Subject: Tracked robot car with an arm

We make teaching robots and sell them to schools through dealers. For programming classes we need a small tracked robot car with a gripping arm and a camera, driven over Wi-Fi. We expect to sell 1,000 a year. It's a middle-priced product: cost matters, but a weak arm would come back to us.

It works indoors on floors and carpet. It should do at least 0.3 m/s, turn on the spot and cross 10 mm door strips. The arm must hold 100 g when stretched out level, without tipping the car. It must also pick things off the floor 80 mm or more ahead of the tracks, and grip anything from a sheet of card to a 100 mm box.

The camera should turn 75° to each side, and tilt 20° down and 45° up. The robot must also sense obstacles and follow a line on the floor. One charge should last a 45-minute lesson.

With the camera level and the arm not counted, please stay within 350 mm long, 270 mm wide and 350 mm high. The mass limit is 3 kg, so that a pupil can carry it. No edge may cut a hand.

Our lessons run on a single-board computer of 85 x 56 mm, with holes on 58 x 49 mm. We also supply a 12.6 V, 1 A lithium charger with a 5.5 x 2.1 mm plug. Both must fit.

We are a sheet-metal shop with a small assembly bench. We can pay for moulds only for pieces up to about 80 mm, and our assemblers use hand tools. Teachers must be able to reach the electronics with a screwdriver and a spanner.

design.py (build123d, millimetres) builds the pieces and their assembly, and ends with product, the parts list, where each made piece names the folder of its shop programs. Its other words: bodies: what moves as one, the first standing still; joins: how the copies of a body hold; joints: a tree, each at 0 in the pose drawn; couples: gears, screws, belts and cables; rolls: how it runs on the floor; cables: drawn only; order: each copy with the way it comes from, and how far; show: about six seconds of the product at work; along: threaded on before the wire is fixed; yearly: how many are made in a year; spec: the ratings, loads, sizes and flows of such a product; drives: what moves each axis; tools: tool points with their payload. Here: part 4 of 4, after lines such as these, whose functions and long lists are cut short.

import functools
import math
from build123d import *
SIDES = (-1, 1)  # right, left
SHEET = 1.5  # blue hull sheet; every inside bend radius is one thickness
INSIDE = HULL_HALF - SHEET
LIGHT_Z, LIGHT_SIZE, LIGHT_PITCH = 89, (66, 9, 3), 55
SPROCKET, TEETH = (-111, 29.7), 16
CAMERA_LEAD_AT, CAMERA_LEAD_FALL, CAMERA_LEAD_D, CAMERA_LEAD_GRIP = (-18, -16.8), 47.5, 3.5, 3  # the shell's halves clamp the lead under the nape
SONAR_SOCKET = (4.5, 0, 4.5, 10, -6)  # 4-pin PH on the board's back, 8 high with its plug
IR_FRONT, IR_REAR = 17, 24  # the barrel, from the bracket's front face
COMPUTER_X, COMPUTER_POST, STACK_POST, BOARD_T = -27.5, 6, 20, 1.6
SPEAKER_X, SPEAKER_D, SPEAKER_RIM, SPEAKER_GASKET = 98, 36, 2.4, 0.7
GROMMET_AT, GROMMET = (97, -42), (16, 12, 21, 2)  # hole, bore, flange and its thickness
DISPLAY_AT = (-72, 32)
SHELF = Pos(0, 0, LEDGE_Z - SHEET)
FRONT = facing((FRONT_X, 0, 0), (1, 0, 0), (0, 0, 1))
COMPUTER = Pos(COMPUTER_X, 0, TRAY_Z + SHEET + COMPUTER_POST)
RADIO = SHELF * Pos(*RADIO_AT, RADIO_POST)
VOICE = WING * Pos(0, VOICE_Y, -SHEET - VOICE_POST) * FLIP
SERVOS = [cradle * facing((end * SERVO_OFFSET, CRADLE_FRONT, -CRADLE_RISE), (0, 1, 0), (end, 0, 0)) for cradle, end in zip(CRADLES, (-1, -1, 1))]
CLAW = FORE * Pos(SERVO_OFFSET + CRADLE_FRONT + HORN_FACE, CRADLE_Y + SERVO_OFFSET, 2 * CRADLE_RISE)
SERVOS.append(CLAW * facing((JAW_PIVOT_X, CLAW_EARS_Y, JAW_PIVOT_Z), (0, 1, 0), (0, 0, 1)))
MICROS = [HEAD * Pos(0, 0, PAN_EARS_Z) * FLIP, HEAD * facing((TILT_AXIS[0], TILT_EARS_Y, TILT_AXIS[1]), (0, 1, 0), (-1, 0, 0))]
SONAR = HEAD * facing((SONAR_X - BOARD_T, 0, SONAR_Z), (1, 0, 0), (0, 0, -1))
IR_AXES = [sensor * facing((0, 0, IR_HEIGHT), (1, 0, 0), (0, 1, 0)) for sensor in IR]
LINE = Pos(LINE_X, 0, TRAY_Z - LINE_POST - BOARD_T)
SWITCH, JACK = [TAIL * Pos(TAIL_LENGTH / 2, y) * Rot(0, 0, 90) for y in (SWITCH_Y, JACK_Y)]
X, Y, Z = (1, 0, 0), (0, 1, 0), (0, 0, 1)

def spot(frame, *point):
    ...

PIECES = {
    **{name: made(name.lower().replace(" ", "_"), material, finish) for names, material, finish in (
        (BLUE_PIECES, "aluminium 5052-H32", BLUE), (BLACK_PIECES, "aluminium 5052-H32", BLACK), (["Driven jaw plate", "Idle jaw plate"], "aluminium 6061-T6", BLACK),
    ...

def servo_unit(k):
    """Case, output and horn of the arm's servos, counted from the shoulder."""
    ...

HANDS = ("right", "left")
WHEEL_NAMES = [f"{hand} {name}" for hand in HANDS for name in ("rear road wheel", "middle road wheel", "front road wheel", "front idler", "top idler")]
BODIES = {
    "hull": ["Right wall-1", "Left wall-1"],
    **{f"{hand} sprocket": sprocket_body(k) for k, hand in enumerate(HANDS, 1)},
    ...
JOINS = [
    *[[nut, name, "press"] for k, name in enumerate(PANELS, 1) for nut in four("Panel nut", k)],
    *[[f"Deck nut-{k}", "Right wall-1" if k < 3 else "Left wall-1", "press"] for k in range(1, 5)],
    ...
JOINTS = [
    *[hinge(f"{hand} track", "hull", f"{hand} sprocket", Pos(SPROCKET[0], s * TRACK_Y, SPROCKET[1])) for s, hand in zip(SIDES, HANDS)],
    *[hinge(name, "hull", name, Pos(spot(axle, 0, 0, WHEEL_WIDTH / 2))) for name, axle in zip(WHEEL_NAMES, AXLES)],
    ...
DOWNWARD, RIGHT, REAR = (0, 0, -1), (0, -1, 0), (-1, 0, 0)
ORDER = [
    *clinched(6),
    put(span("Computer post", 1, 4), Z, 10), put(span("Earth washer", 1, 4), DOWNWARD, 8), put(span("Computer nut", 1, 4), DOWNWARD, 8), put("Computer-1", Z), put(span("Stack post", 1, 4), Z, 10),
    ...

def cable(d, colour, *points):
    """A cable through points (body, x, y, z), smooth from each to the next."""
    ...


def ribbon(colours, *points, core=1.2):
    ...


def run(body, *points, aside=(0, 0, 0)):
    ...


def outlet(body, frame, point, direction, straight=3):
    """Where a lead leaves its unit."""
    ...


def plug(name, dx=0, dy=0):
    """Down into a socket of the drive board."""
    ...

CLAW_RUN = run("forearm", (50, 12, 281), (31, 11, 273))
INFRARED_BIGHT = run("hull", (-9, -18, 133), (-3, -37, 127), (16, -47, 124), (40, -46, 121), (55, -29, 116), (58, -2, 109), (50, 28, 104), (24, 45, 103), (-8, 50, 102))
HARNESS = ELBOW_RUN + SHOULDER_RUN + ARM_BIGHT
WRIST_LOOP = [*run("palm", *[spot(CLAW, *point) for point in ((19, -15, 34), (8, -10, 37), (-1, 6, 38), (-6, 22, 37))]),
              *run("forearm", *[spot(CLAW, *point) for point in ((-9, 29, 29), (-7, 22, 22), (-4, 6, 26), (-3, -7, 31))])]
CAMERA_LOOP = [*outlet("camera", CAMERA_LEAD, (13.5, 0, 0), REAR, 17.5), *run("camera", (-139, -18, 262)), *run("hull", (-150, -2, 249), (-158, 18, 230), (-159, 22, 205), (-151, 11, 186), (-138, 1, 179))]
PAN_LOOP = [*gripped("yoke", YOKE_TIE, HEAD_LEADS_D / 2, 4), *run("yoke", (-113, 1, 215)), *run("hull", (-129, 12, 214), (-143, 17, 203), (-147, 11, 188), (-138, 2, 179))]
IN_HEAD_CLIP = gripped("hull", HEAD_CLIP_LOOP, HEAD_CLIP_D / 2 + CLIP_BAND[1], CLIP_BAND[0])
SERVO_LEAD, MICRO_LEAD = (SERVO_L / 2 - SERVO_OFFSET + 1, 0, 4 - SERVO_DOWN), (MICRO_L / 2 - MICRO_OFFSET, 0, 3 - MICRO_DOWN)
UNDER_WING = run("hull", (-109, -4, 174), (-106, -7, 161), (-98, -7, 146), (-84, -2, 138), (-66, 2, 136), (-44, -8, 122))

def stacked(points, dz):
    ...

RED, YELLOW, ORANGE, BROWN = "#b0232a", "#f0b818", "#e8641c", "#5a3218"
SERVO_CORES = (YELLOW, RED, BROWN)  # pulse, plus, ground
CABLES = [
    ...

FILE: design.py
    *ribbon(SERVO_CORES, *outlet("forearm", SERVOS[1], SERVO_LEAD, X), *run("forearm", (19, 12, 207), (12, 19, 218), (13, 19, 238), (17, 18, 252), (27, 18, 259), (27, 13, 266), (21, 8, 265)), *HARNESS, *plug("elbow")),
    *ribbon(SERVO_CORES, *outlet("forearm", SERVOS[2], SERVO_LEAD, X), *run("forearm", (29, 45, 249), (29, 33, 260), (29, 19, 264), (23, 11, 265)), *HARNESS, *plug("wrist")),
    *ribbon(SERVO_CORES, *outlet("palm", SERVOS[3], SERVO_LEAD, X), *WRIST_LOOP, *CLAW_RUN, *HARNESS, *plug("claw")),
    *ribbon(SERVO_CORES, *outlet("yoke", MICROS[0], MICRO_LEAD, X), *run("yoke", (-87, -19, 218), (-86, -10, 216), (-91, -6, 215)), *PAN_LOOP, *IN_HEAD_CLIP, *UNDER_WING, *plug("pan")),
    *ribbon(SERVO_CORES, *outlet("yoke", MICROS[1], MICRO_LEAD, (0.8, -1, 0), 1), *run("yoke", (-133.2, -33, 225.5), (-134, -28, 217), (-131, -16, 211), (-124, -4, 207), (-106, -3, 205), (-93, -4, 203), (-86, -5, 208)),
            *stacked(PAN_LOOP + IN_HEAD_CLIP + UNDER_WING, -1.2), *plug("tilt")),
    *ribbon((RED, ORANGE, YELLOW, BROWN), *outlet("yoke", SONAR, (*SONAR_SOCKET[:2], SONAR_SOCKET[4]), DOWNWARD, 1), *run("yoke", (-96, -17, 224), (-89, -8, 227), (-86, -5, 220)),
            *stacked(PAN_LOOP + IN_HEAD_CLIP + UNDER_WING[:-1], 1.2), *run("hull", (-52, 12, 122), (-52, 30, 100)), *plug("sonar")),
    cable(CAMERA_LEAD_D, "black", *CAMERA_LOOP, *IN_HEAD_CLIP, *run("hull", (-103, -6, 171), (-99, -10, 157), (-91, -10, 143), (-66, -5, 137), (-45, -2, 116), (-54, 6, 96), (-84, 4, 84), (-97, 1, 66)),
          *outlet("hull", COMPUTER, (-53.5, 1, 9), REAR, 10)[::-1]),
    cable(3.5, "black", *outlet("hull", RADIO, (22.8, 4, 4.5), X, 10), *run("hull", (-43, -7, 116), (-50, 0, 99), (-82, 16, 86), (-96, 19, 68)), *outlet("hull", COMPUTER, (-53.5, 19, 13), REAR, 9)[::-1]),
    cable(3, RED, *outlet("hull", IR_AXES[0], (0, 0, -IR_REAR), DOWNWARD), *run("hull", (17, -25, 176), (7, -13, 160), (1, -5, 150), (-5, -6, 141)), *INFRARED_BIGHT, *run("hull", (-25, 46, 96)), *plug("right infrared")),
    cable(3, RED, *outlet("hull", IR_AXES[1], (0, 0, -IR_REAR), DOWNWARD), *run("hull", (14, 46, 177), (11, 36, 168), (4, 14, 160), (-2, 3, 150), (-7, -4, 139)), *stacked(INFRARED_BIGHT, -4), *plug("left infrared")),
    *[cable(1, colour, *outlet("hull", VOICE, (14, 2 * k - 3, 4), X), *run("hull", (-76, 27 + 2 * k, 160), (-60, 28 + 2 * k, 148), (-53, 30 + 2 * k, 130), (-49, 36 + 2 * k, 105)), *plug("voice", 2 * k - 3))
      for k, colour in enumerate(("#2f8a4a", YELLOW, "white", "black"))],
    cable(3, "white", *outlet("hull", SHELF * Pos(DISPLAY_AT), (0, 17, 5.6), Z), *run("hull", (-62, 52, 120), (-46, 54, 113), (-52, 52, 97)), *plug("display")),
    cable(3, "white", *outlet("hull", LINE, (6, -28, 3.8), X), *run("hull", (94, -36, 26), (*GROMMET_AT, 35), (*GROMMET_AT, 46), (88, -30, 66), (58, 0, 80), (18, 36, 92)), *plug("line")),
    *ribbon((RED, "white", "black"), *outlet("hull", FRONT, (LIGHT_Z, 0, -SHEET - BOARD_T - 5), DOWNWARD, 8), *run("hull", (100, 12, 88), (20, 38, 88)), *plug("light")),
    cable(3.5, "black", *outlet("hull", COMPUTER, (21, 28.5, 3.2), Y, 9), *run("hull", (6, 47, 53), (20, 42, 66), (20, 27, 85)), *plug("computer")),
    cable(3, "white", *outlet("hull", COMPUTER, (14, -24.5, 10.1), Z), *run("hull", (-20, -10, 62), (-38, 38, 61), (-42, 54, 67), (-42, 53, 83)), *plug("link")),
    *[lead for i, colour in zip(SIDES, (RED, "black")) for lead in (
        cable(3, colour, *run("hull", (22.5, -27, 50), (16, -29, 52), (20, -38, 62), (24, -42, 78), (18, -43, 89), aside=(0, 1.6 * i, 0)), *plug("battery", 2.5 * i)),
        cable(3, RED, *outlet("hull", SWITCH, (3.5 * i, 0, -17), DOWNWARD), *run("hull", (-91, -34, 60), (-89, -40, 82), (-60, -50, 94), (-34, -46, 95), aside=(0, 3.5 * i, 0)), *plug("switch", 2.5 * i)),
        cable(1.5, colour, *outlet("hull", JACK, (2 * i, 0, -13), DOWNWARD), *run("hull", (-93, 28, 62), (-90, 24, 84), (-50, -8, 94), (0, -28, 95), aside=(0, 2 * i, 0)), *plug("charge", 1.25 * i)),
        cable(1.2, colour, *outlet("hull", VOICE, (-13, i, 4), REAR), *run("hull", (-118, 16, 157), (-111, 11, 146), (-95, 14, 138), (-56, 18, 128), (-42, 18, 100), (-10, 18, 89), (70, 16, 78), (SPEAKER_X, 12, 56), (SPEAKER_X, 11.25, 44.8), aside=(1.6 * i, 0, 0))),
        *[cable(2, colour, *run("hull", *[(SPROCKET[0] + i * 8.5, s * (INSIDE - reach), SPROCKET[1]) for reach in (55, 59)], (-103 + 4 * i, 3 * s, 41)),
                *run("hull", (-91, -16, 50), (-88, -22, 80), (-76, -30, 91), aside=(0, 2.5 * s + 1.2 * i, 0)), *plug(f"{hand} motor", 2 * i)) for s, hand in zip(SIDES, HANDS)])],
]

product = {
    "name": "Tracked video robot with arm",
    "yearly": 1000,
    "pieces": PIECES,
    "bodies": BODIES,
    "joins": JOINS,
    "joints": JOINTS,
    "couples": [
        {"follows": "lower jaw", "drive": "claw", "ratio": -1, "between": ["Idle jaw plate-1", "Driven jaw plate-1"]},
        # Each chain is pulled by both discs of its sprocket, and turns its five wheels by friction.
        *[{"follows": name, "drive": f"{HANDS[k // 5]} track", "between": [f"Wheel-{k + 1}", f"Sprocket disc-{1 + k // 5 * 2 + k % 5 % 2}"], "belt": f"Track chain-{k // 5 + 1}"} for k, name in enumerate(WHEEL_NAMES)],
    ],
    "drives": [  # a servo's peak is its stall torque, and it is rated at a third of it; a track's peak is the motor's torque at its bridge's current limit
        *[{"joint": f"{hand} track", "by": [f"Gear motor-{k}", f"Motor shaft-{k}"], "rated": 0.29, "peak": 0.53, "speed": 900} for k, hand in enumerate(HANDS, 1)],
        {"joint": "shoulder", "by": servo_unit(1)[:2], "rated": 1, "peak": 3, "speed": 250},
        *[{"joint": name, "by": servo_unit(k)[:2], "rated": 0.7, "peak": 2, "speed": 375} for k, name in enumerate(("elbow", "wrist", "claw"), 2)],
        *[{"joint": name, "by": [f"Head servo-{k}", f"Head servo output-{k}"], "rated": 0.05, "peak": 0.15, "speed": 500} for k, name in enumerate(("pan", "tilt"), 1)],
    ],
    "tools": [{"on": "Claw frame-1", "at": spot(CLAW, 100, 0, 0), "payload_kg": 0.1}],
    "rolls": {"along": list(X), "wheels": [[f"{hand} track", f"Sprocket disc-{2 * k}"] for k, hand in enumerate(HANDS, 1)]},
    "cables": CABLES,
    "order": ORDER,
    "show": [
        {"move": {"roll": 150, "pan": -45}, "seconds": 1.2},
        {"move": {"pan": 20, "tilt": 18, "shoulder": 152, "elbow": -70, "claw": -15}, "seconds": 1.5},
        {"move": {"claw": 20}, "seconds": 0.6},
        {"move": {"shoulder": 50, "elbow": -65, "tilt": -25, "pan": 0}, "seconds": 1.2},
        {"move": {"wrist": 90, "roll": 0}, "seconds": 1},
        {"move": {"shoulder": 0, "elbow": 0, "wrist": 0, "claw": 0, "tilt": 0}, "seconds": 1.2},
    ],
    "spec": {"grams": 2500, "volts": 12},
}
